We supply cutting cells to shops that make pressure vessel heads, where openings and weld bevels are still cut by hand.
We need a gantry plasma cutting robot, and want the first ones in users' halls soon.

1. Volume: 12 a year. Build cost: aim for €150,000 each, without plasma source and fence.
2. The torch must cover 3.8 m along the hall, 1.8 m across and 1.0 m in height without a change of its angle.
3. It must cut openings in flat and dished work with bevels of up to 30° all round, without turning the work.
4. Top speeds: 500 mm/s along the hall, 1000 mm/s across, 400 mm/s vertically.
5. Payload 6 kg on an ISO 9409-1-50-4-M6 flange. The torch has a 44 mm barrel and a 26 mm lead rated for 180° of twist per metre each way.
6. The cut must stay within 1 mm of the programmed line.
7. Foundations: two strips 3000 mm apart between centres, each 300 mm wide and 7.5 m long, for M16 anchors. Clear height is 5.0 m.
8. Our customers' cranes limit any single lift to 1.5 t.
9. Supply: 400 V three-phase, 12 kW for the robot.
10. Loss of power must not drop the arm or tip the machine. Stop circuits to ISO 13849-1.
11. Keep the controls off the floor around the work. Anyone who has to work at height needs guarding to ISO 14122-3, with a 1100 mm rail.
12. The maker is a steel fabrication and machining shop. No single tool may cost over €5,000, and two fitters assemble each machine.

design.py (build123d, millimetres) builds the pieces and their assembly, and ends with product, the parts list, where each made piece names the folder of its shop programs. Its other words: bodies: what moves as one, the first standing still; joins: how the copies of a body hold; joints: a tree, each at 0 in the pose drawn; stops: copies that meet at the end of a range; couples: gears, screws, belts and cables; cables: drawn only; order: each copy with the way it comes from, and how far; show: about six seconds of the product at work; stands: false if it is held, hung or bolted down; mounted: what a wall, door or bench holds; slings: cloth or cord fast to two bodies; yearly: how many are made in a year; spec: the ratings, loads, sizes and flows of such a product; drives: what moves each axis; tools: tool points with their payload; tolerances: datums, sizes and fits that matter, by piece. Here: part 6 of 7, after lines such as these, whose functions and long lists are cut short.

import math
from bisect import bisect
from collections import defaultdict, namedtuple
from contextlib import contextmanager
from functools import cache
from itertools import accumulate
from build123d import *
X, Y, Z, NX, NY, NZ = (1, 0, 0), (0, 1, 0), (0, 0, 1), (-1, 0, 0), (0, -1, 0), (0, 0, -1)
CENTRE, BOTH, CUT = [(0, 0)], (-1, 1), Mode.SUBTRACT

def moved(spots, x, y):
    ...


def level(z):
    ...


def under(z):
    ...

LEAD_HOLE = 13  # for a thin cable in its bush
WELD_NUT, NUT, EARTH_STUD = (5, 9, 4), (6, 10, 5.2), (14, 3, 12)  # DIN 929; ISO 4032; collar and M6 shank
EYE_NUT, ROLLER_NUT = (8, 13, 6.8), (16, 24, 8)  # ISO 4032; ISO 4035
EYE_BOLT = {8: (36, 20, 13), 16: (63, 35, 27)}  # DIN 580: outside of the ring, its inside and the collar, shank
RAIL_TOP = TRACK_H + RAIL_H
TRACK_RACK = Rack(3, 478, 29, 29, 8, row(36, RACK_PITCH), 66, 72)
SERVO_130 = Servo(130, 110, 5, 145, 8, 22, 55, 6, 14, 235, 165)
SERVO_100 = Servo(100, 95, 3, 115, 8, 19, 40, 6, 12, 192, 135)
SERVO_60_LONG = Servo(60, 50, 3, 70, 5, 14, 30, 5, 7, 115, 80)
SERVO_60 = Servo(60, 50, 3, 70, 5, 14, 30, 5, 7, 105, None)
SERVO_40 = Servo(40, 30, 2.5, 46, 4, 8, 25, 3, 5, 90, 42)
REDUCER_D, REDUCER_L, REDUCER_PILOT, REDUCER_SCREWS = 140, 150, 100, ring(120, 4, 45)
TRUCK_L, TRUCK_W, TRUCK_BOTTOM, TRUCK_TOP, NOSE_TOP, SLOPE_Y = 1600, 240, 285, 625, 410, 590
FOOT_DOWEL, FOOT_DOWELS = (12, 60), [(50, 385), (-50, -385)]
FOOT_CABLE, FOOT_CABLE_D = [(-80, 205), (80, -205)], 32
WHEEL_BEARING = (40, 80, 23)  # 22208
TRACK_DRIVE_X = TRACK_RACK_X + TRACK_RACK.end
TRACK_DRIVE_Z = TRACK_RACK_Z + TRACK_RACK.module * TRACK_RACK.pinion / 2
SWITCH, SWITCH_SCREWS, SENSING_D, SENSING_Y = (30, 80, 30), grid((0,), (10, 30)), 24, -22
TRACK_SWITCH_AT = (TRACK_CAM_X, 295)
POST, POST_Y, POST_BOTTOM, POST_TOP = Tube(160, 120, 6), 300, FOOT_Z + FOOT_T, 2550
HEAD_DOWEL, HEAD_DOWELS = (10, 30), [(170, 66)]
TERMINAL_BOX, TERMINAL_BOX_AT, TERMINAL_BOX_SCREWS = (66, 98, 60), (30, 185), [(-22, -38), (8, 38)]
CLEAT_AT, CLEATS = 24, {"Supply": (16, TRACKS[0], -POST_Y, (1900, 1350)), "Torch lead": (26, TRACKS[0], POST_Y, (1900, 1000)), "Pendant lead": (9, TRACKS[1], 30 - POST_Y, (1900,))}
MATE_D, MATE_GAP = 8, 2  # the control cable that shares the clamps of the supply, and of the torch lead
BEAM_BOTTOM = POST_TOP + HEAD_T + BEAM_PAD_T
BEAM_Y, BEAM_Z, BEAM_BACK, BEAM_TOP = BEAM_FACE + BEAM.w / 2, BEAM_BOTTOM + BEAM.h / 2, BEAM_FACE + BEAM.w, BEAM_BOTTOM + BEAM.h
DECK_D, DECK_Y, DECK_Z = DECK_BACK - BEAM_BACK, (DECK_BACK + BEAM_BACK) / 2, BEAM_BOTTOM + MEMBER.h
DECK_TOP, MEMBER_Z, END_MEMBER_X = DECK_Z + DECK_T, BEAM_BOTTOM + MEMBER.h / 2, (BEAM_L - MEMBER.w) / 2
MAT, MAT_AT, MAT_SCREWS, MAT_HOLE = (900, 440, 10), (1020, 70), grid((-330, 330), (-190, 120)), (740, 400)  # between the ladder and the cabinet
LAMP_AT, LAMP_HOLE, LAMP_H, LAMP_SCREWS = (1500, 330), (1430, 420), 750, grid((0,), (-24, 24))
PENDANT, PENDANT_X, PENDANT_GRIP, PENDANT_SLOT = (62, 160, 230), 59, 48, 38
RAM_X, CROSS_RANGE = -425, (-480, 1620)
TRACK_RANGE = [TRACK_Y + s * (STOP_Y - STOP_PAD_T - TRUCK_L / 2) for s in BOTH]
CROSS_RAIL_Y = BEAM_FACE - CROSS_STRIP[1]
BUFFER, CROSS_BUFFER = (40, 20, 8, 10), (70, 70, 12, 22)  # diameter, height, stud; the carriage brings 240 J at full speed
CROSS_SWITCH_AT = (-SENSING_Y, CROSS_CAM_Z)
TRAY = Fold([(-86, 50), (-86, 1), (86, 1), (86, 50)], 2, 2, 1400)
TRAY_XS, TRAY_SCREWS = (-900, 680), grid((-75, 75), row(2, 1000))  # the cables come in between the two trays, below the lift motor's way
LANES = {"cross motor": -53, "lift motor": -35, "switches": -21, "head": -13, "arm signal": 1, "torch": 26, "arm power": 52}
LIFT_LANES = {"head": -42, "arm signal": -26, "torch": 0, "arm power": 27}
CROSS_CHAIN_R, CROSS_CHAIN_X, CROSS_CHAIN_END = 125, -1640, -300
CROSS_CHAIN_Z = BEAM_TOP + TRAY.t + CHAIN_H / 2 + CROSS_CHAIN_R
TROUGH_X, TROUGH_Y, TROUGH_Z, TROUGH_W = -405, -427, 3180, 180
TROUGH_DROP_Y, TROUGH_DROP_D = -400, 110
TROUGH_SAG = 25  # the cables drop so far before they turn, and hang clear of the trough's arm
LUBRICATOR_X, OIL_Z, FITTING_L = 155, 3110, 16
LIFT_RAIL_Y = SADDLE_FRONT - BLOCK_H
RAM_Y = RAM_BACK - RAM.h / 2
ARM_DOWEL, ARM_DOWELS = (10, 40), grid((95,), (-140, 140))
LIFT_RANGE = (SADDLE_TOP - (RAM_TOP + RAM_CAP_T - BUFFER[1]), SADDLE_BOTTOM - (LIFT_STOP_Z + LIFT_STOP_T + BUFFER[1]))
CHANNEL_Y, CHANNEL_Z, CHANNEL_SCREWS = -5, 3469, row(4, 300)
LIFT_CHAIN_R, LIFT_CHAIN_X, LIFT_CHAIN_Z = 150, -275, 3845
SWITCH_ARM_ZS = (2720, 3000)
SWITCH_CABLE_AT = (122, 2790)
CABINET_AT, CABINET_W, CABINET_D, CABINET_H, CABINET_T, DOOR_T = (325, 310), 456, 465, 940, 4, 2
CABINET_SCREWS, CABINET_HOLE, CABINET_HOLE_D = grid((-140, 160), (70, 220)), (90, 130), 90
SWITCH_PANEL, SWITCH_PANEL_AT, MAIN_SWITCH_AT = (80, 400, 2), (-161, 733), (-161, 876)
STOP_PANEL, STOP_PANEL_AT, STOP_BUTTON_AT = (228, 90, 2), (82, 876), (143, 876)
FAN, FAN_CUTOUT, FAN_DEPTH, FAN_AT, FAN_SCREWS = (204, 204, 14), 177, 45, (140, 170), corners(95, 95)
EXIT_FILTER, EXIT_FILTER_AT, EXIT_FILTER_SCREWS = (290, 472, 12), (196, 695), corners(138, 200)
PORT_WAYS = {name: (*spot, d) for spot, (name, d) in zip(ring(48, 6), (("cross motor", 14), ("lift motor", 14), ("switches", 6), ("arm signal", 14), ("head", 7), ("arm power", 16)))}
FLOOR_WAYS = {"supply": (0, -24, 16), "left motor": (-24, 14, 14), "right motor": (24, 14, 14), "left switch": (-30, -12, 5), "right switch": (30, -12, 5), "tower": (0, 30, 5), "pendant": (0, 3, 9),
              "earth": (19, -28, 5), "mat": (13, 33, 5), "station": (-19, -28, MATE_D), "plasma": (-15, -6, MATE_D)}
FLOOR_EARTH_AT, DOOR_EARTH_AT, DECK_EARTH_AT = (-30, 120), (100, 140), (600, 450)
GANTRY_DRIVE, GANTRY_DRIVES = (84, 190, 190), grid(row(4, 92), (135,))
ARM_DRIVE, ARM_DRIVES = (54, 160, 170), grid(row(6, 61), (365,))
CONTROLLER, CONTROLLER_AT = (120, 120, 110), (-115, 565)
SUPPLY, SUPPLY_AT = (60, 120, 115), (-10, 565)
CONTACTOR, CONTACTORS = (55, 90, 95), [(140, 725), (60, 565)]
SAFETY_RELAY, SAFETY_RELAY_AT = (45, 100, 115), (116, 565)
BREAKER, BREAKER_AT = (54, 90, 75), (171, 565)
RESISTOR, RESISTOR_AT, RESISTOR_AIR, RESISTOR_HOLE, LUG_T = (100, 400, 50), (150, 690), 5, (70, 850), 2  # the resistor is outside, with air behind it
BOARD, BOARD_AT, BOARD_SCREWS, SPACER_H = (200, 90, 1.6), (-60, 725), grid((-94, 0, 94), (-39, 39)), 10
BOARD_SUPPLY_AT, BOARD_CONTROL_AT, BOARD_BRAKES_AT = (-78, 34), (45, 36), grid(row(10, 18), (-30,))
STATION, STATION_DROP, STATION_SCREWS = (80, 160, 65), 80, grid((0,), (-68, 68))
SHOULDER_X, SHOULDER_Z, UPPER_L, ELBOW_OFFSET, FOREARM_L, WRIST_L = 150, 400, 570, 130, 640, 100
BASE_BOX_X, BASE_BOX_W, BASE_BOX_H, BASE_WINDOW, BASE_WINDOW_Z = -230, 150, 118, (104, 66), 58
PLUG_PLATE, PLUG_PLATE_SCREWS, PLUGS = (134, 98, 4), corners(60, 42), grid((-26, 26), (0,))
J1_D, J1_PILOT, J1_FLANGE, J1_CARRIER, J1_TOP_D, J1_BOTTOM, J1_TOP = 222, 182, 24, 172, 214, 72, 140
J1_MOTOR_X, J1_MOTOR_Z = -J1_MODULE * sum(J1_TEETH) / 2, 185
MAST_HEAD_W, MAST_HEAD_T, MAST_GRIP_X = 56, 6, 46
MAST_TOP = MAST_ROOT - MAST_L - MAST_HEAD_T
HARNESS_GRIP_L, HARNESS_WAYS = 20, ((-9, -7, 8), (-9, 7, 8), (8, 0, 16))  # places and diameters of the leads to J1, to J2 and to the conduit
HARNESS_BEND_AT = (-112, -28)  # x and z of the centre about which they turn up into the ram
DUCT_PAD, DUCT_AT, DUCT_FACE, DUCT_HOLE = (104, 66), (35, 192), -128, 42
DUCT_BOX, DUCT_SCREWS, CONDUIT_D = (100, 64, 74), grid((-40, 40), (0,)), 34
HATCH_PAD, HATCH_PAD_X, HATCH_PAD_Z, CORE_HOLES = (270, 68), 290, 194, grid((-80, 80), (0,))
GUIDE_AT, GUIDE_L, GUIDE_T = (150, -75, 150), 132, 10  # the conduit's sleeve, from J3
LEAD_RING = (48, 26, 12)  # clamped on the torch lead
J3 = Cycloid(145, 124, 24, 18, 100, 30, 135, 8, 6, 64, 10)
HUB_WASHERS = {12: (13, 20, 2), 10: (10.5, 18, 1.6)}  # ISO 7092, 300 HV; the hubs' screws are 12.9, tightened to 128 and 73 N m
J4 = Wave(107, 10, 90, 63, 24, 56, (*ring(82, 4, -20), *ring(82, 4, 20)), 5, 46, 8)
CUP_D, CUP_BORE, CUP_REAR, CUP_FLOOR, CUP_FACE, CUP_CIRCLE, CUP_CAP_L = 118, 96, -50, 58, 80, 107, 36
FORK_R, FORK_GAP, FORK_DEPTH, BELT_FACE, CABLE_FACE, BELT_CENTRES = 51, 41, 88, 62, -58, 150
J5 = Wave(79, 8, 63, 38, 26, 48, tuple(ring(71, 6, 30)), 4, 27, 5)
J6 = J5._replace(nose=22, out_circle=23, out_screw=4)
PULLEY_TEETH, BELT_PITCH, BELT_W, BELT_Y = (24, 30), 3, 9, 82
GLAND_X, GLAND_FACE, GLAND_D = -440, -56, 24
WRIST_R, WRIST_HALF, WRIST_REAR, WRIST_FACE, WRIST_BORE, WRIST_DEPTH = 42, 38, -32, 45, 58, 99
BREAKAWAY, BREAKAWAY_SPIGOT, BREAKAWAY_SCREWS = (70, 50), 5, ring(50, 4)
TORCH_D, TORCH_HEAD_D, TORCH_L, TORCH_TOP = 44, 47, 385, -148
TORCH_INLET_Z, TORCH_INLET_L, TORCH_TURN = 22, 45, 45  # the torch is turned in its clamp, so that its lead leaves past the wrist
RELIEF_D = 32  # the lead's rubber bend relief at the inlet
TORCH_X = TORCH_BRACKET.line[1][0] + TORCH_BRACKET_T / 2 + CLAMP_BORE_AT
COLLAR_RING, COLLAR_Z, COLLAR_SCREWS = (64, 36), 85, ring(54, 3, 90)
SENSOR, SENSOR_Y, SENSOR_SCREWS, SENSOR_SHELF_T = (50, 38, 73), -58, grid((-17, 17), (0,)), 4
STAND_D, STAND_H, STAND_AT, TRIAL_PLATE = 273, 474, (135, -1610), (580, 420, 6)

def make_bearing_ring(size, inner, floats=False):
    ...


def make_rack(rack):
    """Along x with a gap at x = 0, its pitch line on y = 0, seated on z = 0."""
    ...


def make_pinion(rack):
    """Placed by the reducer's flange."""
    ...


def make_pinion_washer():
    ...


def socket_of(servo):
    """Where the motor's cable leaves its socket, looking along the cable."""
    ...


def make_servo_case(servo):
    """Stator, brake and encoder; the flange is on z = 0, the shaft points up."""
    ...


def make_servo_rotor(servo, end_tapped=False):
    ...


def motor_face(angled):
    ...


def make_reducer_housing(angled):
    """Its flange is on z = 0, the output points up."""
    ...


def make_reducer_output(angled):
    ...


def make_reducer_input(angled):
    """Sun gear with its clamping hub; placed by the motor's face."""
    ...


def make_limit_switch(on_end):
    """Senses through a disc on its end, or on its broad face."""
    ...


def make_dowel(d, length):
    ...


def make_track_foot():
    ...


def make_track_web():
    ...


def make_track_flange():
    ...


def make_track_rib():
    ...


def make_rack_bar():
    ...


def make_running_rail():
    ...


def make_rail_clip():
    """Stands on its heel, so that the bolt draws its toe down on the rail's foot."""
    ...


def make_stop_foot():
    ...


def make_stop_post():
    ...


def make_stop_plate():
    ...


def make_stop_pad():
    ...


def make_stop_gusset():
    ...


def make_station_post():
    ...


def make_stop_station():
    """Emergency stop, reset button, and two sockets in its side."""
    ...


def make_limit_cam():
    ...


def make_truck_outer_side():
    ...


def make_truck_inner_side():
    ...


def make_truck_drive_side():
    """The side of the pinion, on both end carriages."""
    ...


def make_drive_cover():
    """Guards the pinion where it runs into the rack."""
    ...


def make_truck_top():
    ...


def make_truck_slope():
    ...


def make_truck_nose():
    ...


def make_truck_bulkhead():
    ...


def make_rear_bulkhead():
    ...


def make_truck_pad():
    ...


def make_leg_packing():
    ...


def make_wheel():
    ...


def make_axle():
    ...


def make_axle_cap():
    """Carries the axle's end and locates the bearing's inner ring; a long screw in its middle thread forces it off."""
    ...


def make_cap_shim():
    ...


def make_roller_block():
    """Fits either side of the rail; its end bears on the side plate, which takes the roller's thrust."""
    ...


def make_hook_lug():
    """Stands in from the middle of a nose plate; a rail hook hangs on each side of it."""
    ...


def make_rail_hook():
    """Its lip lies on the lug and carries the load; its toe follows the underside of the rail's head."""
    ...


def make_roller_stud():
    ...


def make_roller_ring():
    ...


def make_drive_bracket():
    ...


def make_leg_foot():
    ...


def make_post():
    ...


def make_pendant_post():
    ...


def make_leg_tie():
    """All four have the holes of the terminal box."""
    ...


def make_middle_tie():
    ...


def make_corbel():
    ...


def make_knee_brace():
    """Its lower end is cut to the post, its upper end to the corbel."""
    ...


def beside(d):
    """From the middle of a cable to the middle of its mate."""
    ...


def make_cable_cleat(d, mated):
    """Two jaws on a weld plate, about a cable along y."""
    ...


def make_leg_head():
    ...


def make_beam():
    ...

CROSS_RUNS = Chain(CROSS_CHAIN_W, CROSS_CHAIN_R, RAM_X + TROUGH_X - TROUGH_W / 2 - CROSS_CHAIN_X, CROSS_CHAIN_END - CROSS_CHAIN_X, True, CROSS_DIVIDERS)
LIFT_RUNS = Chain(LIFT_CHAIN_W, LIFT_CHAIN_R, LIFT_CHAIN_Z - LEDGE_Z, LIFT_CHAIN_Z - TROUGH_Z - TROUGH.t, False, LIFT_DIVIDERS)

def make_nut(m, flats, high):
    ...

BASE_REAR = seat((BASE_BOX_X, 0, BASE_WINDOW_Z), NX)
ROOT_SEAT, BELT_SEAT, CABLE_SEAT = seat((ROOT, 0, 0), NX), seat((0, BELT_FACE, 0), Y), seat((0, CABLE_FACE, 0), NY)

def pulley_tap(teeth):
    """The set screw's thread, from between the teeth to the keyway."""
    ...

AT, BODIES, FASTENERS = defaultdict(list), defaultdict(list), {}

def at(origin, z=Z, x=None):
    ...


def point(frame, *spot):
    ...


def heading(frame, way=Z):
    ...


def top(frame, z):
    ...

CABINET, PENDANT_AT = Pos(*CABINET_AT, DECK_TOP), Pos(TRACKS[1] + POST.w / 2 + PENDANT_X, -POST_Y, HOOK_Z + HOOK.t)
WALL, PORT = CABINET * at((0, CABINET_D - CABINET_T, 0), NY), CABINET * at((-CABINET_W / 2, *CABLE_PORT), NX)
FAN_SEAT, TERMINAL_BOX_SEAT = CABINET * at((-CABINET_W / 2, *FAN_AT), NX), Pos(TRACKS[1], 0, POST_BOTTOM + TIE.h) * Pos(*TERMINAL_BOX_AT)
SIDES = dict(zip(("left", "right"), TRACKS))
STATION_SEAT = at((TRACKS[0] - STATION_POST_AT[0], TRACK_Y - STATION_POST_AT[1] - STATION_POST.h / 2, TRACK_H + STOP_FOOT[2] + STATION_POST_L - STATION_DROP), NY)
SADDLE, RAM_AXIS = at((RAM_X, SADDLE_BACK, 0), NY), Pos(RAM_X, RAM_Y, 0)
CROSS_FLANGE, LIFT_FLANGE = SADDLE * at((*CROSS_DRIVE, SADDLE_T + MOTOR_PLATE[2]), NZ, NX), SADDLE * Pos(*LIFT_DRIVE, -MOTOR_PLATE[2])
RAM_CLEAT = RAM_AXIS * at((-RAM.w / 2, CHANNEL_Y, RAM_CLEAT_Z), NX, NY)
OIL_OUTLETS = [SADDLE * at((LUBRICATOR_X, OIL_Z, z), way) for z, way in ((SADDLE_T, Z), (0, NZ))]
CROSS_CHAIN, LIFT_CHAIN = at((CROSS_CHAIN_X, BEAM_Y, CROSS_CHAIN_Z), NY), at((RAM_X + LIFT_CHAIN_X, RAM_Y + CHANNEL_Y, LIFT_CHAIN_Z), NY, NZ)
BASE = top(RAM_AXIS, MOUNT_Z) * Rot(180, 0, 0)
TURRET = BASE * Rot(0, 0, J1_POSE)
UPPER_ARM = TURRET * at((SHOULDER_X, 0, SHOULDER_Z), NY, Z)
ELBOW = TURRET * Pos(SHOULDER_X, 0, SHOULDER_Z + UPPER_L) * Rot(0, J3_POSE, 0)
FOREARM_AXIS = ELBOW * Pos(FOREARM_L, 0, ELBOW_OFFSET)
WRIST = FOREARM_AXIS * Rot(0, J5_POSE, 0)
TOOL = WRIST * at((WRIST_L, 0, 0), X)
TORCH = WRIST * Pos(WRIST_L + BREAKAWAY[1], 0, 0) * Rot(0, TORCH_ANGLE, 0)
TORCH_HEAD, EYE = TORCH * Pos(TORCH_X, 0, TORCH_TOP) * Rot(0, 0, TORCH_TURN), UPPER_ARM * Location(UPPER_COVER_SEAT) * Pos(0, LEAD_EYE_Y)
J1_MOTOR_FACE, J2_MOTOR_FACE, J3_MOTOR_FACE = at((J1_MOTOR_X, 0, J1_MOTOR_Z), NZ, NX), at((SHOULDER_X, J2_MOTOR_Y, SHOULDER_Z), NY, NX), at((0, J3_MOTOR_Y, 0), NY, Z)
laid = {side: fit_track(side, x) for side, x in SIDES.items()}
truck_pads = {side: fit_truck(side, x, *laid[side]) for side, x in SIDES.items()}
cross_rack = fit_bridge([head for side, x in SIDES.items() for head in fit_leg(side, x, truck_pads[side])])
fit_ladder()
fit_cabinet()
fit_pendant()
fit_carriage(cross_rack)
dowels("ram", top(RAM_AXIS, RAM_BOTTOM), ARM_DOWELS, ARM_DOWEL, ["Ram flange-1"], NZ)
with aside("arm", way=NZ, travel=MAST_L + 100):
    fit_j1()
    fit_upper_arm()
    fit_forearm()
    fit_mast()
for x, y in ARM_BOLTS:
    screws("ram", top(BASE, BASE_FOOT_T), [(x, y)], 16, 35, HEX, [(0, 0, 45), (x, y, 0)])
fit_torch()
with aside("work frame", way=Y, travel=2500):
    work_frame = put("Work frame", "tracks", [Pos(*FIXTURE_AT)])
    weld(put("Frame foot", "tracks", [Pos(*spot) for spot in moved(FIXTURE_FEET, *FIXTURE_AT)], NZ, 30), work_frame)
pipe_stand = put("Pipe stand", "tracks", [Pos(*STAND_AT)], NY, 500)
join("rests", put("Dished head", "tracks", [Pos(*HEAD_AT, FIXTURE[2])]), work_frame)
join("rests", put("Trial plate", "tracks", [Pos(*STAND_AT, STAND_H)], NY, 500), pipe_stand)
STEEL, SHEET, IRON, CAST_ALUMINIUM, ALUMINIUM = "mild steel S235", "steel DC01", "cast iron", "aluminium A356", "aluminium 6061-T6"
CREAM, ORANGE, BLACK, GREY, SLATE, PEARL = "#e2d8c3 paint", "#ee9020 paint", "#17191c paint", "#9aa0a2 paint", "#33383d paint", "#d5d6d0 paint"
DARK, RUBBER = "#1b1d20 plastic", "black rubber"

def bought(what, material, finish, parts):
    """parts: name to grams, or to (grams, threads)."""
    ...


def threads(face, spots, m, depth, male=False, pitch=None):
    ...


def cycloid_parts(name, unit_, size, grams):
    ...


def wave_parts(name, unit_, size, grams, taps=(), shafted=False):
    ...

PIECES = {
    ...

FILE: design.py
    **cycloid_parts("J3", J3, "20E", (1800, 2750, 160)),
    **wave_parts("J4", J4, 25, (830, 570, 100), threads(level(J4.flange), J4.spots, J4.screw, J4.flange)),
    **wave_parts("J5", J5, 17, (360, 250, 80), shafted=True),
    **wave_parts("J6", J6, 17, (360, 250, 70)),
    **bought("pulley HTD 3M, 24 teeth", "aluminium", "aluminium", {"Motor pulley": (12, threads(*pulley_tap(PULLEY_TEETH[0])))}),
    **bought("pulley HTD 3M, 30 teeth", "aluminium", "aluminium", {"Reducer pulley": (20, threads(*pulley_tap(PULLEY_TEETH[1])))}),
    **bought("toothed belt HTD 381-3M-9, 3 mm pitch", "rubber", RUBBER, {"Toothed belt": 9}),
    **bought("inductive limit switch 24 V, 8 mm range, sensing on its face", "plastic", DARK, {"Limit switch": 110}),
    **bought("inductive limit switch 24 V, 8 mm range, sensing on its end", "plastic", DARK, {"Track limit switch": 110}),
    **bought("terminal box 24 V, 66 x 98 x 60", "aluminium", SLATE, {"Terminal box": 280}),
    **bought("crane buffer 200 x 200 x 40, cellular polyurethane on a steel back", "rubber", "#ee9020 plastic", {"Stop pad": 1900}),
    **bought("O-ring 46 x 2, NBR", "rubber", RUBBER, {"Pipe seal": 0.6}),
    **bought("oil metering unit with check valve, M5, for tube 4", "brass", "brass", {"Oil fitting": (5, threads(level(0), CENTRE, 5, 5, male=True))}),
    **bought("rubber buffer 40 x 20, M8", "rubber", RUBBER, {"Buffer": (60, threads(level(0), CENTRE, 8, 10, male=True))}),
    **bought("crane buffer 70 x 70, M12, cellular polyurethane, 250 J", "rubber", RUBBER, {"Cross buffer": (250, threads(level(0), CENTRE, *CROSS_BUFFER[2:], male=True))}),
    **{f"Dowel {d}x{length}": {"bought": f"ISO2338 {d}x{length}", "finish": "steel"} for d, length in (FOOT_DOWEL, HEAD_DOWEL, ARM_DOWEL)},
    **{f"Eye bolt M{m}": {"bought": f"eye bolt DIN 580 M{m}", "material": "steel", "finish": "blackened steel", "threads": threads(level(0), CENTRE, m, shank, male=True)} for m, (*_, shank) in EYE_BOLT.items()},
    **bought("cylindrical handle 12 x 40, M5", "steel", "blackened steel", {"Hatch handle": (30, threads(level(0), CENTRE, 5, 10, male=True))}),
    **bought("corner hinge for cabinet doors, 60 high", "steel", GREY, {"Door hinge": 170}),
    **bought("self-closing ladder gate, 430 wide, with spring hinges for welding", "steel", ORANGE, {"Exit gate": 6000}),
    **bought("automatic lubricator 250 ml, 5 bar", "plastic", "#ee9020 plastic", {"Lubricator": (450, threads(level(0), CENTRE, 10, 10, male=True))}),
    **bought("way bellows, flame-resistant fabric", "fabric", "#0e141b plastic", {"Left bellows": 2600, "Right bellows": 2600}),
    **bought("drag chain 50 x 136, R125, with dividers", "plastic", DARK, {"Cross chain": 5800}),
    **bought("drag chain 50 x 110, R150, with dividers", "plastic", DARK, {"Lift chain": 5000}),
    **bought("teach pendant 24 V with mode key, enabling switch and emergency stop", "plastic", DARK, {"Pendant": 1300}),
    **bought("signal tower 24 V 3 W", "aluminium", GREY, {"Signal tower": 420}),
    **bought("signal tower 24 V 3 W", "plastic", "#f0402a plastic", {"Signal lens": 50}),
    **bought("main switch 400 V 40 A, lockable, with shrouded terminals", "plastic", DARK, {"Main switch": (90, threads(level(0), CENTRE, 22, 22, True, 1)), "Main switch contacts": (180, threads(level(0), CENTRE, 22, 20, False, 1))}),
    **bought("emergency stop button, two channels", "plastic", "#c8201a plastic",
             {"Emergency stop button": (45, threads(level(0), CENTRE, 22, 22, True, 1)), "Emergency stop button contacts": (70, threads(level(0), CENTRE, 22, 20, False, 1))}),
    **bought("servo amplifier 400 V 2 kW, 18 A peak, with safe torque off, brake chopper and dynamic brake", "aluminium", SLATE, {"Gantry servo amplifier": 2700}),
    **bought("servo amplifier 400 V 1.5 kW, 14 A peak, with safe torque off", "aluminium", SLATE, {"Arm servo amplifier": 1500}),
    **bought("motion controller 24 V 30 W, EtherCAT, with I/O", "aluminium", SLATE, {"Motion controller": 1200}),
    **bought("power supply 400 V to 24 V 10 A, with input fuses", "aluminium", "aluminium", {"Power supply": 900}),
    **bought("circuit breaker 400 V 20 A, three poles", "plastic", "#c9cbc8 plastic", {"Circuit breaker": 350}),
    **bought("contactor 400 V 32 A, 24 V coil", "plastic", "#c9cbc8 plastic", {"Main contactor": 600}),
    **bought("configurable safety relay 24 V, eight two-channel inputs, delayed outputs", "plastic", "#e8c21a plastic", {"Safety relay": 260}),
    **bought("stop station 24 V with emergency stop, reset button and two sockets", "plastic", "#e8c21a plastic", {"Stop station": 420}),
    **bought("safety mat 24 V, 900 x 440, four wires", "rubber", RUBBER, {"Safety mat": 5500}),
    **bought("braking resistor 40 ohm 1000 W with thermostat, IP65", "aluminium", "aluminium", {"Braking resistor": 3000}),
    **bought("filter fan 24 V 12 W, 120 m3/h, 204 x 204", "plastic", GREY, {"Fan": (900, threads(under(0), FAN_SCREWS, 4, FAN[2] - 2))}),
    **bought("filter mat G3 in a frame, 290 x 472", "plastic", DARK, {"Exit filter": (350, threads(level(EXIT_FILTER[2]), EXIT_FILTER_SCREWS, 4, EXIT_FILTER[2]))}),
    "Weld nut M5": {"bought": "hexagon weld nut DIN 929 M5", "material": "steel", "finish": "steel", "threads": threads(level(WELD_NUT[2]), CENTRE, 5, WELD_NUT[2])},
    **bought("earthing stud M6, for welding", "steel", "steel", {"Earth stud": (6, threads(level(sum(EARTH_STUD[1:])), CENTRE, 6, EARTH_STUD[2], male=True))}),
    **{f"Nut M{m}": {"bought": f"ISO4032 M{m}", "finish": "zinc steel"} for m, *_ in (NUT, EYE_NUT)},
    **{f"Washer M{m}": {"bought": f"washer ISO 7092 M{m}, hardened 300 HV, {d} x {outside} x {t}", "material": "steel", "finish": "zinc steel"} for m, (d, outside, t) in HUB_WASHERS.items()},
    **{f"{name} clamp": {"bought": f"weld-on cable clamp DIN 3015, for {d}", "material": "steel", "finish": CREAM, "grams": 120} for name, (d, *_) in CLEATS.items()},
    **bought("cable entry plate with a cord grip for each cable, for a hole of 80", "rubber", RUBBER, {"Port entry": 50}),
    **bought("cable entry plate with a cord grip for each cable, for a hole of 90", "rubber", RUBBER, {"Floor entry": 80}),
    **bought("slit cable grommet with a cord grip for each of three cables, for a hole of 40", "rubber", RUBBER, {"Harness grip": 26}),
    **bought("split stop ring that clamps on a cable of 26", "plastic", DARK, {"Lead stop ring": 18}),
    **{name: {"bought": f"cable grommet {d}", "material": "rubber", "finish": RUBBER} for name, d in (("Lead bush", LEAD_HOLE), ("Drop bush", TROUGH_DROP_D), ("Forearm bush", GLAND_D))},
    **bought("spacer M3 x 10, male and female", "brass", "brass", {"Board spacer": (2, threads(level(0), CENTRE, 3, 5, male=True) + threads(level(SPACER_H), CENTRE, 3, 7))}),
    **bought("keyed circular connector, 37 poles, 16 A, key position N, pins on the base", "aluminium", SLATE, {"Arm connector": 160}),
    **bought("keyed circular connector, 37 poles, 5 A, key position W, sockets on the base", "aluminium", SLATE, {"Arm signal connector": 160}),
    **bought("torch breakaway with collision switch, for ISO 9409-1-50-4-M6", "aluminium", "#5b5d52 paint", {"Torch breakaway": (520, threads(level(BREAKAWAY[1]), BREAKAWAY_SCREWS, 6, 13))}),
    **bought("plasma machine torch 200 A, 44 barrel, with electrode, swirl ring and nozzle", "brass", DARK, {"Plasma torch": (1500, threads(level(TORCH_L - 28), CENTRE, 30, 12, True, 1.5))}),
    **bought("plasma torch shield cap", "copper", "#3a2c24 paint", {"Torch shield": (90, threads(level(TORCH_L - 28), CENTRE, 30, 12, False, 1.5))}),
    **bought("laser range sensor 24 V 2 W", "aluminium", "#e8821a paint", {"Range sensor": (210, threads(level(0), SENSOR_SCREWS, 4, 8))}),
    **{name: {"bought": what, "material": STEEL, "finish": finish, "prop": True} for name, what, finish in (
        ("Pipe stand", "pipe 273 x 6", "#2e2a22 paint"), ("Trial plate", "steel plate 6 mm", "#6b6459 paint"), ("Work frame", "work frame", "#7d7b78 paint"),
        ("Frame foot", "foot of the work frame", "#7d7b78 paint"), ("Dished head", "dished head 480 x 6", "#8b8a88 paint"))},
}

SLIDES = [{"name": name, "type": "slide", "on": on, "moves": moves, "at": list(where), "axis": list(axis), "range": list(ends)} for name, on, moves, where, axis, ends in (
    ("track", "tracks", "gantry", (0, 0, RAIL_TOP), Y, TRACK_RANGE),
    ("cross", "gantry", "carriage", (RAM_X, CROSS_RAIL_Y, BEAM_Z), X, CROSS_RANGE),
    ("lift", "carriage", "ram", (RAM_X, LIFT_RAIL_Y, BEAM_Z), Z, LIFT_RANGE))]
STOPS = [("track", TRACK_RANGE[0], "Truck nose-3", "Stop pad-3"), ("track", TRACK_RANGE[1], "Truck nose-4", "Stop pad-4"), ("cross", CROSS_RANGE[0], "Striker-1", "Cross buffer-1"),
         ("cross", CROSS_RANGE[1], "Striker-2", "Cross buffer-2"), ("lift", LIFT_RANGE[0], "Buffer-3", "Saddle-1"), ("lift", LIFT_RANGE[1], "Buffer-1", "Saddle-1")]
# J1 to J6 round a 220 opening in the trial plate, with a 20 degree weld bevel
BEVEL_CUT = [(69, -30, 9, -1, 41, -1), (83, -20, 7, 12, 20, 9), (82, 1, -6, 11, -7, 8), (71, 12, -17, 1, -16, 1), (60, 4, -8, -10, -9, -7), (57, -17, 6, -13, 15, -9)]


def on(body, frame, *spots):
    return [(body, Vector(*point(frame, *spot))) for spot in spots]


def cable(d, *stretches, finish=RUBBER):
    """Runs through the points of its stretches; at each it heads nearly along the longer leg."""
    stops = [stop for stretch in stretches for stop in stretch]
    legs = [(b - a) * (b - a).length for (_, a), (_, b) in zip(stops, stops[1:])]
    ways = [(a + b).normalized() for a, b in zip(legs[:1] + legs, legs + legs[-1:])]
    return {"d": d, "finish": finish, "through": [[body, [round(v, 1) for v in spot], [round(v, 3) for v in way]] for (body, spot), way in zip(stops, ways)]}


def relief(lead):
    """The rubber bend relief on the last 200 of a lead."""
    return {**lead, "d": RELIEF_D, "through": lead["through"][-4:]}


def gantry(*spots):
    return on("gantry", Pos(), *spots)


def bend(body, start, way, to, r, degrees=90):
    """An arc of radius r that leaves start along way, and turns toward to."""
    way, to = Vector(way).normalized(), Vector(to).normalized()
    return [(body, Vector(start) + way * r * math.sin(a) + to * r * (1 - math.cos(a))) for a in map(math.radians, range(0, degrees + 1, 45))]


def terminal(size, spot, side, out=45):
    """Leaves the upper (1) or lower (-1) terminals of a unit on the cabinet's back wall."""
    return on("gantry", WALL * Pos(spot[0], spot[1] + side * 0.3 * size[1]), (0, 0, size[2]), (0, 0, size[2] + out))


def board_terminal(x, y):
    return on("gantry", WALL * Pos(*BOARD_AT), (x, y, SPACER_H + BOARD[2] + 8), (x, y, 150))


def contacts(spot, x):
    return on("gantry", WALL * Pos(spot[0] + x, spot[1] - 17), (0, 0, CABINET_D - CABINET_T - DOOR_T - 66), (0, 0, 320))


def wire(d, start, end, finish="#2b4fa8 plastic"):
    return cable(d, start, end[::-1], finish=finish)

def plug(body, face, size, out=40):
    """Arrives at a motor's socket."""
    return on(body, face * Location(socket_of(size)), (0, 0, out), (0, 0, 0))


def in_floor(name, *heights):
    u, v, _ = FLOOR_WAYS[name]
    return on("gantry", CABINET * Pos(*CABINET_HOLE), *((u, v, z) for z in heights))


def under_deck(name, x):
    """Down through the cabinet's floor, forward under the cross member, and along to x."""
    stops, r, way = in_floor(name, 60, 20, -20), 55, (math.copysign(1, x), 0, 0)
    hole, y, z = stops[0][1], DECK_LANES[name], BEAM_BOTTOM - 24 - FLOOR_WAYS[name][1] / 2
    return stops + bend("gantry", (hole.X, hole.Y, z + r), NZ, NY, r) + bend("gantry", (hole.X, y + r, z), NY, way, r) + gantry((x, y, z))


def up_through_deck(name, hole):
    """From the cabinet's floor, under the joists to a bush."""
    stops, r = in_floor(name, 60, 20, -20), 40
    start, end = (Vector(*spot, BEAM_BOTTOM - 5 + r) for spot in (tuple(stops[0][1])[:2], hole))
    return stops + bend("gantry", start, NZ, end - start, r) + bend("gantry", end, NZ, start - end, r)[::-1] + gantry((*hole, DECK_TOP + 5))


def clamped(name, mate=False):
    """Down a post, through its clamps."""
    d, x, y, zs = CLEATS[name]
    return gantry(*((x - POST.w / 2 - CLEAT_AT, y + mate * beside(d), z + rise) for z in zs for rise in (70, 20, -20, -70)))


def shifted(stops, *by):
    return [(body, spot + by) for body, spot in stops]


def earth(place):
    """Leaves the ring terminal under a nut."""
    return on("gantry", place, (NUT[1] / 2 + 0.7, 0, EARTH_STUD[1] + 2.5), (25, 0, 12), (50, 0, 40))


def into_tray(name):
    """Under the lift motor's way, and round between the two trays to the fixed end of the cross chain."""
    r, low = 115 - LANES[name], CROSS_CHAIN_Z - CROSS_CHAIN_R
    end = Vector(TRAY_XS[0] + TRAY.length / 2, BEAM_Y + LANES[name], low)
    return gantry((end.X + r, -20, low)) + bend("gantry", end, X, Y, r)[::-1]


def to_tray(name):
    """Out of the cabinet's port, and down in a bow to the beam."""
    (u, v, _), stops = PORT_WAYS[name], into_tray(name)
    outside = point(PORT, u, v, 25)
    return bend("gantry", point(PORT, u, v, -20), X, (0, 1, -2), 60)[::-1] + bend("gantry", outside, NX, (0, -1, -1), outside[0] - stops[0][1].X) + stops


def cross_chain(name):
    r, frame = CROSS_CHAIN_R, top(CROSS_CHAIN, -LANES[name])
    return (on("gantry", frame, (CROSS_RUNS.lower, -r), (150, -r)) + bend("gantry", point(frame, 0, -r), NX, Z, r, 180) + on("gantry", frame, (150, r))
            + on("carriage", frame, (CROSS_RUNS.upper - 200, r)))


def over_trough(name, x, y, r):
    """Up out of the cross chain, over, and down through the trough's floor."""
    rise = bend("carriage", (x - r, BEAM_Y + LANES[name], CROSS_CHAIN_Z + CROSS_CHAIN_R), X, Z, r)
    crest = rise.pop()[1]
    return rise + bend("carriage", crest, Z, NY, (crest.Y - y) / 2, 180) + on("carriage", Pos(), (x, y, TROUGH_Z))


def lift_chain(name):
    """From the cross chain, round under the trough's arm, and up into the lift chain."""
    r, lane, end = LIFT_CHAIN_R, LIFT_LANES[name], LIFT_RUNS.upper
    frame, drop = top(LIFT_CHAIN, -lane), Vector(RAM_X + TROUGH_X, TROUGH_DROP_Y - lane, TROUGH_Z)
    across = Vector(*point(frame, LIFT_CHAIN_Z - TROUGH_Z, -r)) - drop
    turn = bend("carriage", point(frame, 0, -r), Z, X, r, 180)
    return (over_trough(name, drop.X, drop.Y, 85)[:-1] + bend("carriage", drop - (0, 0, TROUGH_SAG), NZ, across, across.length / 2, 180) + on("carriage", frame, (450, -r), (150, -r))
            + turn[:3] + [("ram", spot) for _, spot in turn[3:]] + on("ram", frame, (150, r), (end - 125, r), (end - 25, r - 3), (end + 45, r - 3)))


def down_leg(x, hole):
    u, y = hole
    return gantry((x + u, y, POST_TOP - 300), (x + u, y, POST_BOTTOM + 60), (x + u, y, TRUCK_TOP - 20), (x + u, y, TRUCK_TOP - 50))


def track_cables(side, k):
    """To the motor and the limit switch of an end carriage; on the right the switch's lead passes the terminal box."""
    x, way = SIDES[side], moved(FOOT_CABLE, 0, -9)[0]
    motor = at((x + TRACK_DRIVE_X, 0, TRACK_DRIVE_Z), NX, NY) * Location(motor_face(angled=True))
    near, u = x - math.copysign(300, x), math.copysign(1, x)
    to_leg = terminal(CONTROLLER, CONTROLLER_AT, -1, 130) + under_deck(f"{side} switch", near) + gantry((x - 120 * u, DECK_LANES[f"{side} switch"], POST_TOP - 140))
    to_switch = gantry((x + 20, 150, 550), (x + TRACK_SWITCH_AT[0], -400, 540), (x + TRACK_SWITCH_AT[0], -490, 420), (x + TRACK_SWITCH_AT[0], -500, TRACK_SWITCH_AT[1] + SWITCH[1] / 2))
    gland = lambda y: on("gantry", TERMINAL_BOX_SEAT * Pos(-TERMINAL_BOX[0] / 2, y, 25), (0, 0, 0), (-30, 0, 0))
    leg = down_leg(x, way)
    leads = [to_leg + leg + to_switch] if side == "left" else [to_leg + leg[:1] + gantry((x + way[0], 170, 900)) + gland(-20)[::-1], gland(10) + leg[1:] + to_switch]
    return [cable(14, terminal(GANTRY_DRIVE, GANTRY_DRIVES[k], 1, 15), under_deck(f"{side} motor", near), gantry((x - 120 * u, 190, POST_TOP - 150)), down_leg(x, moved(FOOT_CABLE, 0, 5)[0]),
                  on("gantry", Pos(*point(motor * Location(socket_of(SERVO_130)))), (-75, -82, 12), (-30, -33, -10), (-10.5, -11.5, -10))),
            *(cable(5, lead) for lead in leads)]


def arm_cable(k, name):
    """From the cabinet to a connector on the arm's base. Hanging free from the trough it would be 700 short of the lift's stroke, so it takes the lift chain"""
    s, rear = BOTH[k], BASE * Location(BASE_REAR) * Pos(*PLUGS[k], PLUG_PLATE[2])
    y = RAM_Y + CHANNEL_Y + LIFT_LANES[name]
    return cable(PORT_WAYS[name][2], terminal(*AMPLIFIERS[5 + k], -1, 130), to_tray(name), cross_chain(name), lift_chain(name),
                 on("ram", Pos(), (-595, y, 2420), (-690, y + 15, 2285 + 12 * s), (-850 - 10 * s, y + 25, 2215 + 12 * s), (-925 - 22 * s, y + 20, 2060)),
                 on("ram", rear, (0, 0, 170 + 15 * s), (0, 0, 100), (0, 0, 60)))


def through_j1(way, k, outlet):
    """From behind a connector up to the mast's head, over, and down the ram and the reducer's pipe into the turret."""
    (u, v, _), (x, z) = HARNESS_WAYS[way], HARNESS_BEND_AT
    r, below = MAST_GRIP_X + u, MAST_TOP + HARNESS_GRIP_L
    return (on("ram", BASE, (BASE_BOX_X + 9, PLUGS[k][0], BASE_WINDOW_Z)) + bend("ram", point(BASE, x, v, z - x - r), X, Z, -x - r) + on("ram", BASE, (-r, v, below))
            + bend("ram", point(BASE, -r, v, MAST_TOP - 30), Z, X, r, 180) + on("ram", BASE, (r, v, below))
            + on("turret", TURRET, (u, v, J1_BOTTOM - 2), (u, v, J1_BOTTOM + HARNESS_GRIP_L), (*outlet, J1_MOTOR_Z)))


def conduit():
    """From the duct box through the clip to the guide."""
    return (on("turret", TURRET, (DUCT_AT[0] - 8, DUCT_FACE - 46, DUCT_AT[1] + 25), (DUCT_AT[0] - 6, DUCT_FACE - 56, DUCT_AT[1] + 80))
            + on("upper arm", UPPER_ARM, (0, 20, 232), (150, 0, 226), (HATCH_PAD_X - 30, 0, HATCH_PAD_Z + 25), (HATCH_PAD_X + 30, 0, HATCH_PAD_Z + 25), (470, -60, 208), (540, -100, 168), (600, -94, 148),
                 (UPPER_L + GUIDE_AT[0] - GUIDE_L / 2, *GUIDE_AT[1:]), (UPPER_L + GUIDE_AT[0] + GUIDE_L / 2, *GUIDE_AT[1:])))


def beyond_guide(v, *spots):
    return on("upper arm", UPPER_ARM * Pos(UPPER_L + GUIDE_AT[0] + GUIDE_L / 2, GUIDE_AT[1] + v, GUIDE_AT[2]), (0, 0, 0), (50, 0, -10), *spots)


def to_forearm(v):
    """A loop under the elbow, with slack for J3 and J4, and in through the forearm's bush."""
    return (beyond_guide(v - 5) + on("elbow", ELBOW, (55, v - 150, 390), (160, v - 160, 425))
            + on("forearm", FOREARM_AXIS * Pos(GLAND_X, GLAND_FACE, v), (65, -104, 220), (75, -100, 90), (30, -75, 10), (0, -25, 0), (0, 8, 0), (14, 34, 0), (70, 44, 0)))


DECK_LANES = {"station": 80, "supply": 60, "plasma": 110, "left switch": 170, "left motor": 150, "pendant": 100, "right motor": 150, "right switch": 170}
MAINS, EARTH, SAFETY, OIL_TUBE = "#17191c plastic", "#9db82a plastic", "#e8c21a plastic", "#d9d2b0 plastic"
CROSS_MOTOR, LIFT_MOTOR = top(CROSS_FLANGE, -REDUCER_L), top(LIFT_FLANGE, -REDUCER_L)
J4_MOTOR, J5_MOTOR = ELBOW * at((CUP_FLOOR, 0, ELBOW_OFFSET), X), FOREARM_AXIS * Location(BELT_SEAT) * Pos(-BELT_CENTRES, 0) * Rot(0, 0, 90)
J6_MOTOR = WRIST * at((WRIST_FACE - 3, 0, 0), X) * Rot(0, 0, 90)
AMPLIFIERS = [(GANTRY_DRIVE, spot) for spot in GANTRY_DRIVES] + [(ARM_DRIVE, spot) for spot in ARM_DRIVES]
FLOOR_EARTH = CABINET * Pos(*FLOOR_EARTH_AT, CABINET_T)
TROUGH_INLETS = {name: on("carriage", top(CROSS_CHAIN, -lane), (CROSS_RUNS.upper + 20, CROSS_CHAIN_R)) for name, lane in LANES.items()}
SUPPLY_BOW = gantry((-1450, -120, POST_TOP - 140), (-1595, -190, POST_TOP - 260))
SUPPLY_TRAIL = gantry((-1645, -387, 800), (-1660, -510, 650), (-1670, -720, 505)) + on("tracks", Pos(), (-1690, -960, 330), (-1740, -1150, 60), (-1850, -1550, 10), (-2100, -1700, 8))
TORCH_TRAIL = on("tracks", Pos(), (-2300, 170, 13), (-2280, 1350, 13), (-2100, 1750, 13), (-1880, 1550, 13), (-1760, 1000, 60)) + gantry((-1670, 560, 500))
TORCH_INLET = top(TORCH_HEAD, TORCH_INLET_Z) * Pos(-TORCH_INLET_L, 0)

# 400 V 3~: trailing cable (5 x 4 mm2) > main switch > 20 A breaker > the 24 V supply, and two contactors in series > ten amplifiers (2.5 mm2).
#   The amplifiers share one DC link. The lift's amplifier switches the braking resistor (14 kW peak); lowering the ram returns 1.3 kW for 3 s.
#   Earth: the cable's green-yellow core, split off above the floor entry > the stud on the cabinet's floor > the stud on the door and the screw in the deck; each motor and its link through the motor's lead.
#   Gantry amplifiers (18 A peak) > left and right track motors, down the legs; cross and lift motors, through the cross chain.
#   Arm amplifiers (14 A peak, each set to its motor's current) > the arm's power cable, through both chains > J1 and J2 through the J1 pipe; J3 to J6 on through the conduit, J6 through the trunnion.
#   Each motor has one lead for phases, earth, brake and absolute encoder; the arm's encoders return by its signal cable.
# 24 V 10 A, from the supply: controller 1.3 A, safety relay and contactors 0.7 A, fan 0.5 A, signal tower 0.2 A, pendant 0.3 A, brake board 5.5 A (ten coils, switched by the controller's outputs).
#   Controller inputs: five limit switches (two on the tracks; one cross and two lift on one cable); the pendant; the breakaway's switch and the range sensor, by the head cable through both chains.
#   Safety relay inputs, two channels each: emergency stops on the cabinet, the pendant and the stop station; enabling switch and mode key; the deck's safety mat;
#   the fence's door switch and light curtain, plugged into the stop station. The station is within the arm's reach, so its button only prepares a reset:
#   the mat and the fence stay latched until a second button, outside the fence on the door switch's lead, is pressed within 15 s (ISO 13849-1).
#   A stop (category 1): the relay tells the controller, which ramps down; 0.5 s later it sets safe torque off on all ten amplifiers, drops both contactors and cuts the brake board's 24 V.
#   A fault of an amplifier does so at once. Without power the lift's amplifier shorts its motor, so that the ram only creeps if its brake fails.
# Plasma 200 A, gas and coolant: by the torch lead through both chains, from a source at the middle of the left track, with its work lead on the frame
#   The plasma cable beside the torch lead carries start, current, arc voltage and arc transfer; the start signal passes a contact of the safety relay.
CABLES = [
    cable(16, contacts(MAIN_SWITCH_AT, -13), on("gantry", WALL, (-165, 790, 260), (40, 300, 330)), under_deck("supply", -1200), SUPPLY_BOW, clamped("Supply"), SUPPLY_TRAIL, on("tracks", Pos(), (-2280, -1350, 8), (-2300, -430, 8))),
    wire(10, contacts(MAIN_SWITCH_AT, 13), terminal(BREAKER, BREAKER_AT, 1, 110), MAINS),
    wire(10, terminal(BREAKER, BREAKER_AT, -1, 110), terminal(CONTACTOR, CONTACTORS[0], 1, 90), MAINS),
    wire(10, terminal(CONTACTOR, CONTACTORS[0], -1, 70), terminal(CONTACTOR, CONTACTORS[1], 1, 70), MAINS),
    wire(6, terminal(BREAKER, BREAKER_AT, -1, 130), terminal(SUPPLY, SUPPLY_AT, 1, 90), MAINS),
    wire(5, in_floor("supply", 18) + on("gantry", CABINET, (70, 95, 50), (45, 105, 62)), earth(FLOOR_EARTH), EARTH),
    wire(5, earth(FLOOR_EARTH * Rot(0, 0, -90)), earth(CABINET * at((DOOR_EARTH_AT[0], DOOR_T, DOOR_EARTH_AT[1]), Y)), EARTH),
    wire(5, earth(FLOOR_EARTH * Rot(0, 0, -20)) + in_floor("earth", 50, 20, -20, -50), earth(at((*DECK_EARTH_AT, DECK_Z + EARTH_STUD[1]), NZ, NX)), EARTH),
    *(wire(6, terminal(CONTACTOR, CONTACTORS[1], -1, 140), terminal(*amplifier, 1), MAINS) for amplifier in AMPLIFIERS),
    *(wire(6, terminal(*a, 1, 55), terminal(*b, 1, 55), "#c8201a plastic") for a, b in zip(AMPLIFIERS, AMPLIFIERS[1:])),  # the DC link
    wire(5, on("gantry", top(WALL, -CABINET_T), *((RESISTOR_AT[0], RESISTOR_AT[1] + 0.3 * RESISTOR[1], -RESISTOR[2] - out) for out in (0, 30)), *((*RESISTOR_HOLE, z) for z in (-70, -20, 40, 200))),
         terminal(*AMPLIFIERS[2], 1, 70), MAINS),
    wire(4, terminal(SUPPLY, SUPPLY_AT, -1), terminal(CONTROLLER, CONTROLLER_AT, -1)),
    wire(4, terminal(SUPPLY, SUPPLY_AT, -1, 60), terminal(SAFETY_RELAY, SAFETY_RELAY_AT, -1)),
    *(wire(4, terminal(SAFETY_RELAY, SAFETY_RELAY_AT, 1, 30), terminal(CONTACTOR, spot, 1)) for spot in CONTACTORS),
    wire(5, terminal(SAFETY_RELAY, SAFETY_RELAY_AT, 1, 75), terminal(CONTROLLER, CONTROLLER_AT, 1, 75)),
    *(wire(3, terminal(*a, -1, 85), terminal(*b, -1, 85), SAFETY) for a, b in zip([(SAFETY_RELAY, SAFETY_RELAY_AT)] + AMPLIFIERS[::-1], AMPLIFIERS[::-1])),  # safe torque off
    wire(5, terminal(SAFETY_RELAY, SAFETY_RELAY_AT, -1, 200), in_floor("pendant", 20, 70), SAFETY),  # the pendant's safety cores
    cable(5, terminal(SAFETY_RELAY, SAFETY_RELAY_AT, -1, 170), up_through_deck("mat", MAT_HOLE), on("gantry", Pos(MAT_HOLE[0], MAT_AT[1] + MAT[1] / 2, DECK_TOP), (0, 85, 30), (0, 25, 4), (0, 0, 3))),
    # The stop station's lead lies in a bight on the floor, which pays out as the portal runs to the far stop
    cable(MATE_D, terminal(SAFETY_RELAY, SAFETY_RELAY_AT, -1, 230), under_deck("station", -1200), shifted(SUPPLY_BOW, 0, 20, 0), clamped("Supply", mate=True), shifted(SUPPLY_TRAIL[:5], -13, 0, 0),
          on("tracks", Pos(), (-1850, -1750, 4), (-1850, -2950, 4), (-1960, -3060, 4), (-2070, -2950, 4), (-2070, -2300, 4), (-2180, -2190, 4), (-2290, -2300, 4), (-2280, -3150, 4),
             (-2050, -3480, 4), (-1650, -3550, 4), (-1450, -3540, 50), (-1330, -3400, 260)), on("tracks", STATION_SEAT, (110, -600, 40), (100, -75, 25), (STATION[0] / 2 + 14, -30, 25))),
    cable(MATE_D, terminal(CONTROLLER, CONTROLLER_AT, -1, 220), under_deck("plasma", -1200), gantry((-1450, 110, POST_TOP - 150), (-1600, 190, POST_TOP - 300), (-1630, 300, 2150)),
          clamped("Torch lead", mate=True), shifted(TORCH_TRAIL[::-1], -18, 0, 0)),
    wire(4, terminal(SAFETY_RELAY, SAFETY_RELAY_AT, 1), contacts(STOP_BUTTON_AT, 0)),
    wire(5, terminal(SAFETY_RELAY, SAFETY_RELAY_AT, 1, 60), board_terminal(*BOARD_SUPPLY_AT)),
    wire(7, terminal(CONTROLLER, CONTROLLER_AT, 1), board_terminal(*BOARD_CONTROL_AT)),
    *(wire(3, board_terminal(*spot), terminal(*amplifier, -1, 70)) for spot, amplifier in zip(BOARD_BRAKES_AT, AMPLIFIERS)),
    *(wire(4, terminal(*a, 1, 25), terminal(*b, 1, 25), "#3c9a46 plastic") for a, b in zip([(CONTROLLER, CONTROLLER_AT)] + AMPLIFIERS, AMPLIFIERS)),
    *(wire(2, terminal(SUPPLY, (SUPPLY_AT[0] + 12 * s, SUPPLY_AT[1]), 1, 40), on("gantry", FAN_SEAT, (4 * s, 0, -FAN_DEPTH), (4 * s, 0, -FAN_DEPTH - 30)), colour)
      for s, colour in zip(BOTH, ("#2b4fa8 plastic", "#c8201a plastic"))),
    cable(5, terminal(CONTROLLER, CONTROLLER_AT, -1, 170), up_through_deck("tower", LAMP_HOLE), on("gantry", Pos(*LAMP_AT, DECK_TOP), (-68, 55, 40), (-45, 8, 22), (-13, 0, 18))),
    *track_cables("left", 0),
    *track_cables("right", 3),
    # The pendant's lead hangs from the top of the right leg, with 3.4 m to walk with; draped over the beam's front it would lie in the ram's way
    cable(9, terminal(CONTROLLER, CONTROLLER_AT, -1, 240), under_deck("pendant", 1150), gantry((1340, -20, POST_TOP - 60), (1392, -190, POST_TOP - 300)), clamped("Pendant lead"),
          gantry((1370, -330, 1400), (1335, -440, 700), (1328, -520, 300), (1330, -626, 160), (1335, -740, 250), (1340, -760, 413), (1340, -650, 570), (1428, -525, 730), (1541, -430, 880), (1627, -380, 980)),
          on("gantry", PENDANT_AT, (12, 0, -PENDANT[2] - 50), (12, 0, -PENDANT[2]))),
    arm_cable(0, "arm power"),
    arm_cable(1, "arm signal"),
    # The head cable; below the ram's clamp it runs on to the breakaway and the range sensor in the torch lead's sleeve
    cable(7, terminal(CONTROLLER, CONTROLLER_AT, 1, 200), to_tray("head"), cross_chain("head"), lift_chain("head"), on("ram", RAM_CLEAT, *((beside(26), y, CLEAT_AT) for y in (60, 20, -20)), (13, -70, CLEAT_AT))),
    cable(14, terminal(*AMPLIFIERS[1], -1, 120), to_tray("cross motor"), cross_chain("cross motor"), over_trough("cross motor", RAM_X + TROUGH_X + 32, TROUGH_DROP_Y - 10, 50),
          on("carriage", Pos(), (-798, -440, 3085), (-795, -600, 3030), (-790, -760, 2980)), plug("carriage", CROSS_MOTOR, SERVO_130, 50)),
    cable(14, terminal(*AMPLIFIERS[2], -1, 120), to_tray("lift motor"), cross_chain("lift motor"), TROUGH_INLETS["lift motor"],
          on("carriage", Pos(), (-790, -295, TROUGH_Z + 72), (-690, -280, TROUGH_Z + 115), (-490, -150, TROUGH_Z + 115)), plug("carriage", LIFT_MOTOR, SERVO_130, 50)),
    cable(6, terminal(CONTROLLER, CONTROLLER_AT, -1, 200), to_tray("switches"), cross_chain("switches"), TROUGH_INLETS["switches"], on("carriage", Pos(), (-790, -280, TROUGH_Z + 70), (-690, -340, TROUGH_Z + 90)),
          on("carriage", SADDLE, (-150, 3170, -20), (-100, 3060, -12), (-80, 2900, -9), (-50, 2790, -9), (-10, 2740, -12), (0, CROSS_SWITCH_AT[1] + SWITCH[0] / 2, -15))),
    cable(5, on("carriage", SADDLE, (20, CROSS_SWITCH_AT[1] + SWITCH[0] / 2, -15), (40, 2750, -15), (95, 2785, -20), (*SWITCH_CABLE_AT, -8), (*SWITCH_CABLE_AT, 10), (*SWITCH_CABLE_AT, 40), (122, 2775, 115),
          (122, SWITCH_ARM_ZS[0] + SWITCH[0] / 2, 130))),
    cable(5, on("carriage", SADDLE, (122, SWITCH_ARM_ZS[0] + SWITCH[0] / 2, 160), (122, SWITCH_ARM_ZS[1] - SWITCH[0] / 2, 160))),
    # Oil drips on the lift pinion and on the cross pinion
    cable(4, on("carriage", OIL_OUTLETS[0], (0, 0, FITTING_L), (0, 0, FITTING_L + 12)), on("carriage", SADDLE, (140, 3128, 54), (118, 3140, 36), (58, 3142, 36), (35, 3134, 38), (29, 3120, 39)), finish=OIL_TUBE),
    cable(4, on("carriage", OIL_OUTLETS[1], (0, 0, FITTING_L), (0, 0, FITTING_L + 12)), on("carriage", SADDLE, (158, 3140, -30), (125, 3156, -12), (-55, 3156, -12), (-82, 3110, -8), (-92, 2900, -6), (-110, 2800, -8),
          (-270, 2775, -12), (-305, 2760, -34), (-320, 2755, -39)), finish=OIL_TUBE),
    # The torch lead, a robot lead rated for 180 degrees a metre each way. It hangs free from the upper arm's eye to the torch, in one loop with slack for J3 to J6
    torch_lead := cable(26, TORCH_TRAIL, clamped("Torch lead")[::-1], gantry((-1650, 200, 2400), (-1660, 110, 2680), (-1540, 90, 2775), (-1300, 100, 2755), (-600, 170, 2755), (-330, 200, 2780), (-150, 170, 2880)),
          into_tray("torch"), cross_chain("torch"), lift_chain("torch"), on("ram", RAM_CLEAT, *((0, y, CLEAT_AT) for y in (60, 20, -20, -70))),
          on("ram", Pos(), (-570, -700, 2180), (-610, -800, 2000), (-590, -820, 1760)), on("turret", Pos(), (-640, -720, 1500), (-640, -620, 1360)),
          on("upper arm", UPPER_ARM, (240, 221, -66), (262, 140, 60)), on("upper arm", EYE, (-6, 10, -65), (0, 0, -LEAD_RING[2] / 2), (10, 0, 50), (45, 0, 92), (105, 0, 112), (170, 0, 112)),
          on("upper arm", UPPER_ARM, (630, 100, 290), (860, 35, 250)), on("elbow", ELBOW, (45, -220, 435), (200, -205, 475), (370, -195, 425), (505, -185, 310)),
          on("flange", TORCH_INLET, (-180, 15, 70), (-115, 0, 25), (-55, 0, 4), (0, 0, 0))),
    relief(torch_lead),
    # The work lead, from the trial plate to the frame
    cable(12, on("tracks", Pos(*STAND_AT), (-280, -200, STAND_H), (-284, -196, 300), (-300, -170, 60), (-380, -90, 6), (-540, 170, 6), (-610, 300, 26), (-640, 350, 12))),
    cable(4, on("flange", TORCH * Pos(TORCH_X, 0, 0), (0, SENSOR_Y, COLLAR_Z + COLLAR_RING[1] - SENSOR[2]), (0, SENSOR_Y, 0), (-20, -55, -80)), on("flange", TORCH_INLET, (-25, -10, 12))),
    cable(4, on("flange", TOOL, (BREAKAWAY[0] / 2, 0, 15), (60, 0, 15)), on("flange", TORCH * Pos(TORCH_X, 0, 0), (-70, 40, -90)), on("flange", TORCH_INLET, (-25, 10, 12))),
    # The arm's harness: screened PUR robot cable, rated for a torsion of 180 degrees a metre each way, and gripped untwisted with J1 amid its range
    cable(8, through_j1(0, 0, (-8, 8)), on("turret", TURRET, (-10, 30, 235), (-25, 60, 268), (-28, 115, 295), (-55, 145, 313)), plug("turret", TURRET * J1_MOTOR_FACE, SERVO_100, 40), finish="#7a2a22 plastic"),
    cable(8, through_j1(1, 0, (6, 11)), on("turret", TURRET, (0, 35, 225), (-18, 75, 252), (20, 118, 258), (110, 112, 256)), plug("turret", TURRET * J2_MOTOR_FACE, SERVO_100, 35), finish="#7a2a22 plastic"),
    cable(16, through_j1(2, 1, (2, -8)), on("turret", TURRET, (20, -40, 212), (DUCT_AT[0], -95, DUCT_AT[1] + 6), (DUCT_AT[0] - 4, DUCT_FACE - 20, DUCT_AT[1] + 4)), conduit()[:1]),
    cable(CONDUIT_D, conduit(), finish="#2b2c2e plastic"),
    # The leads of J3 and J4 pass the elbow on the upper arm's side, with slack for J3 at its backward end
    cable(7, beyond_guide(8), on("elbow", ELBOW, (-20, -140, 345), (-95, -130, 345), (-150, -105, 240), (-145, -60, 100), (-125, 30, 25), (-100, 88, 5)), plug("elbow", ELBOW * J3_MOTOR_FACE, SERVO_60_LONG, 25)),
    cable(7, beyond_guide(10), on("elbow", ELBOW * Pos(0, 0, ELBOW_OFFSET), (-25, -120, 260), (-135, -70, 260), (-200, -20, 125), (-170, 0, 25), (-115, 0, 0)), plug("elbow", J4_MOTOR, SERVO_60, 30)),
    cable(6, to_forearm(-4), on("forearm", FOREARM_AXIS, (-280, 15, 0)), plug("forearm", J5_MOTOR, SERVO_40)),
    cable(6, to_forearm(4), on("forearm", FOREARM_AXIS, (-215, -26, 0), (-175, -30, 0), (-150, -55, 0), (-125, -72, 8), (-90, -75, 20), (-55, -75, 8)),
          bend("forearm", point(FOREARM_AXIS, -20, -75, 0), heading(FOREARM_AXIS, X), heading(FOREARM_AXIS, Y), 20), plug("wrist", J6_MOTOR, SERVO_40, 12)),
]

if __name__ == "__main__":
    assembly = Compound(children=[
        *[place * make_track_foot() for place in AT["Track foot"]],  # Track foot
        *[place * make_track_web() for place in AT["Track web"]],  # Track web
        *[place * make_track_flange() for place in AT["Track flange"]],  # Track flange
        *[place * make_track_rib() for place in AT["Track rib"]],  # Track rib
        *[place * make_rack_bar() for place in AT["Rack bar"]],  # Rack bar
        *[place * make_limit_cam() for place in AT["Limit cam"]],  # Limit cam
        *[place * make_running_rail() for place in AT["Running rail"]],  # Running rail
        *[place * make_rail_clip() for place in AT["Rail clip"]],  # Rail clip
        *[place * make_rack(TRACK_RACK) for place in AT["Track rack"]],  # Track rack
        *[place * make_stop_foot() for place in AT["Stop foot"]],  # Stop foot
        *[place * make_stop_post() for place in AT["Stop post"]],  # Stop post
        *[place * make_stop_plate() for place in AT["Stop plate"]],  # Stop plate
        *[place * make_stop_gusset() for place in AT["Stop gusset"]],  # Stop gusset
        *[place * make_station_post() for place in AT["Station post"]],  # Station post
        *[place * make_stop_pad() for place in AT["Stop pad"]],  # Stop pad
        *[place * make_stop_station() for place in AT["Stop station"]],  # Stop station
        *[place * make_truck_drive_side() for place in AT["Truck drive side"]],  # Truck drive side
        *[place * make_truck_top() for place in AT["Truck top"]],  # Truck top
        *[place * make_truck_bulkhead() for place in AT["Truck bulkhead"]],  # Truck bulkhead
        *[place * make_rear_bulkhead() for place in AT["Rear bulkhead"]],  # Rear bulkhead
        *[place * make_truck_nose() for place in AT["Truck nose"]],  # Truck nose
        *[place * make_hook_lug() for place in AT["Hook lug"]],  # Hook lug
        *[place * make_truck_slope() for place in AT["Truck slope"]],  # Truck slope
        *[place * make_truck_inner_side() for place in AT["Truck inner side"]],  # Truck inner side
        *[place * make_truck_pad() for place in AT["Truck pad"]],  # Truck pad
        *[place * make_limit_switch(on_end=True) for place in AT["Track limit switch"]],  # Track limit switch
        *[place * make_roller_block() for place in AT["Roller block"]],  # Roller block
        *[place * make_roller_stud() for place in AT["Roller stud"]],  # Roller stud
        *[place * make_roller_ring() for place in AT["Roller ring"]],  # Roller ring
        *[place * make_nut(*ROLLER_NUT) for place in AT["Roller nut"]],  # Roller nut
        *[place * make_wheel() for place in AT["Wheel"]],  # Wheel
        *[place * make_bearing_ring(WHEEL_BEARING, inner=False) for place in AT["Wheel bearing outer ring"]],  # Wheel bearing outer ring
        *[place * make_bearing_ring(WHEEL_BEARING, inner=True) for place in AT["Wheel bearing inner ring"]],  # Wheel bearing inner ring
        *[place * make_axle() for place in AT["Axle"]],  # Axle
        *[place * make_cap_shim() for place in AT["Cap shim"]],  # Cap shim
        *[place * make_axle_cap() for place in AT["Axle cap"]],  # Axle cap
        *[place * make_reducer_housing(angled=True) for place in AT["Track reducer housing"]],  # Track reducer housing
        *[place * make_reducer_output(angled=True) for place in AT["Track reducer output"]],  # Track reducer output
        *[place * make_reducer_input(angled=True) for place in AT["Track reducer sun gear"]],  # Track reducer sun gear
        *[place * make_servo_case(SERVO_130) for place in AT["Gantry servo stator"]],  # Gantry servo stator
        *[place * make_servo_rotor(SERVO_130) for place in AT["Gantry servo rotor"]],  # Gantry servo rotor
        *[place * make_drive_bracket() for place in AT["Drive bracket"]],  # Drive bracket
        *[place * make_pinion(TRACK_RACK) for place in AT["Track pinion"]],  # Track pinion
        *[place * make_pinion_washer() for place in AT["Pinion washer"]],  # Pinion washer
        *[place * make_rail_hook() for place in AT["Rail hook"]],  # Rail hook
        *[place * make_drive_cover() for place in AT["Drive cover"]],  # Drive cover
        *[place * make_truck_outer_side() for place in AT["Truck outer side"]],  # Truck outer side
        *[place * make_leg_packing() for place in AT["Leg packing"]],  # Leg packing
        *[place * make_leg_foot() for place in AT["Leg foot"]],  # Leg foot
        *[place * make_post() for place in AT["Post"]],  # Post
        *[place * make_leg_tie() for place in AT["Leg tie"]],  # Leg tie
        *[place * make_middle_tie() for place in AT["Middle tie"]],  # Middle tie
        *[place * make_corbel() for place in AT["Corbel"]],  # Corbel
        *[place * make_knee_brace() for place in AT["Knee brace"]],  # Knee brace
        *[place * make_leg_head() for place in AT["Leg head"]],  # Leg head
        *[place * make_cable_cleat(CLEATS["Supply"][0], mated=True) for place in AT["Supply clamp"]],  # Supply clamp
        *[place * make_cable_cleat(CLEATS["Torch lead"][0], mated=True) for place in AT["Torch lead clamp"]],  # Torch lead clamp
        *[place * make_dowel(*FOOT_DOWEL) for place in AT["Dowel 12x60"]],  # Dowel 12x60
        *[place * make_pendant_post() for place in AT["Pendant post"]],  # Pendant post
        *[place * make_cable_cleat(CLEATS["Pendant lead"][0], mated=False) for place in AT["Pendant lead clamp"]],  # Pendant lead clamp
        *[place * make_beam() for place in AT["Beam"]],  # Beam
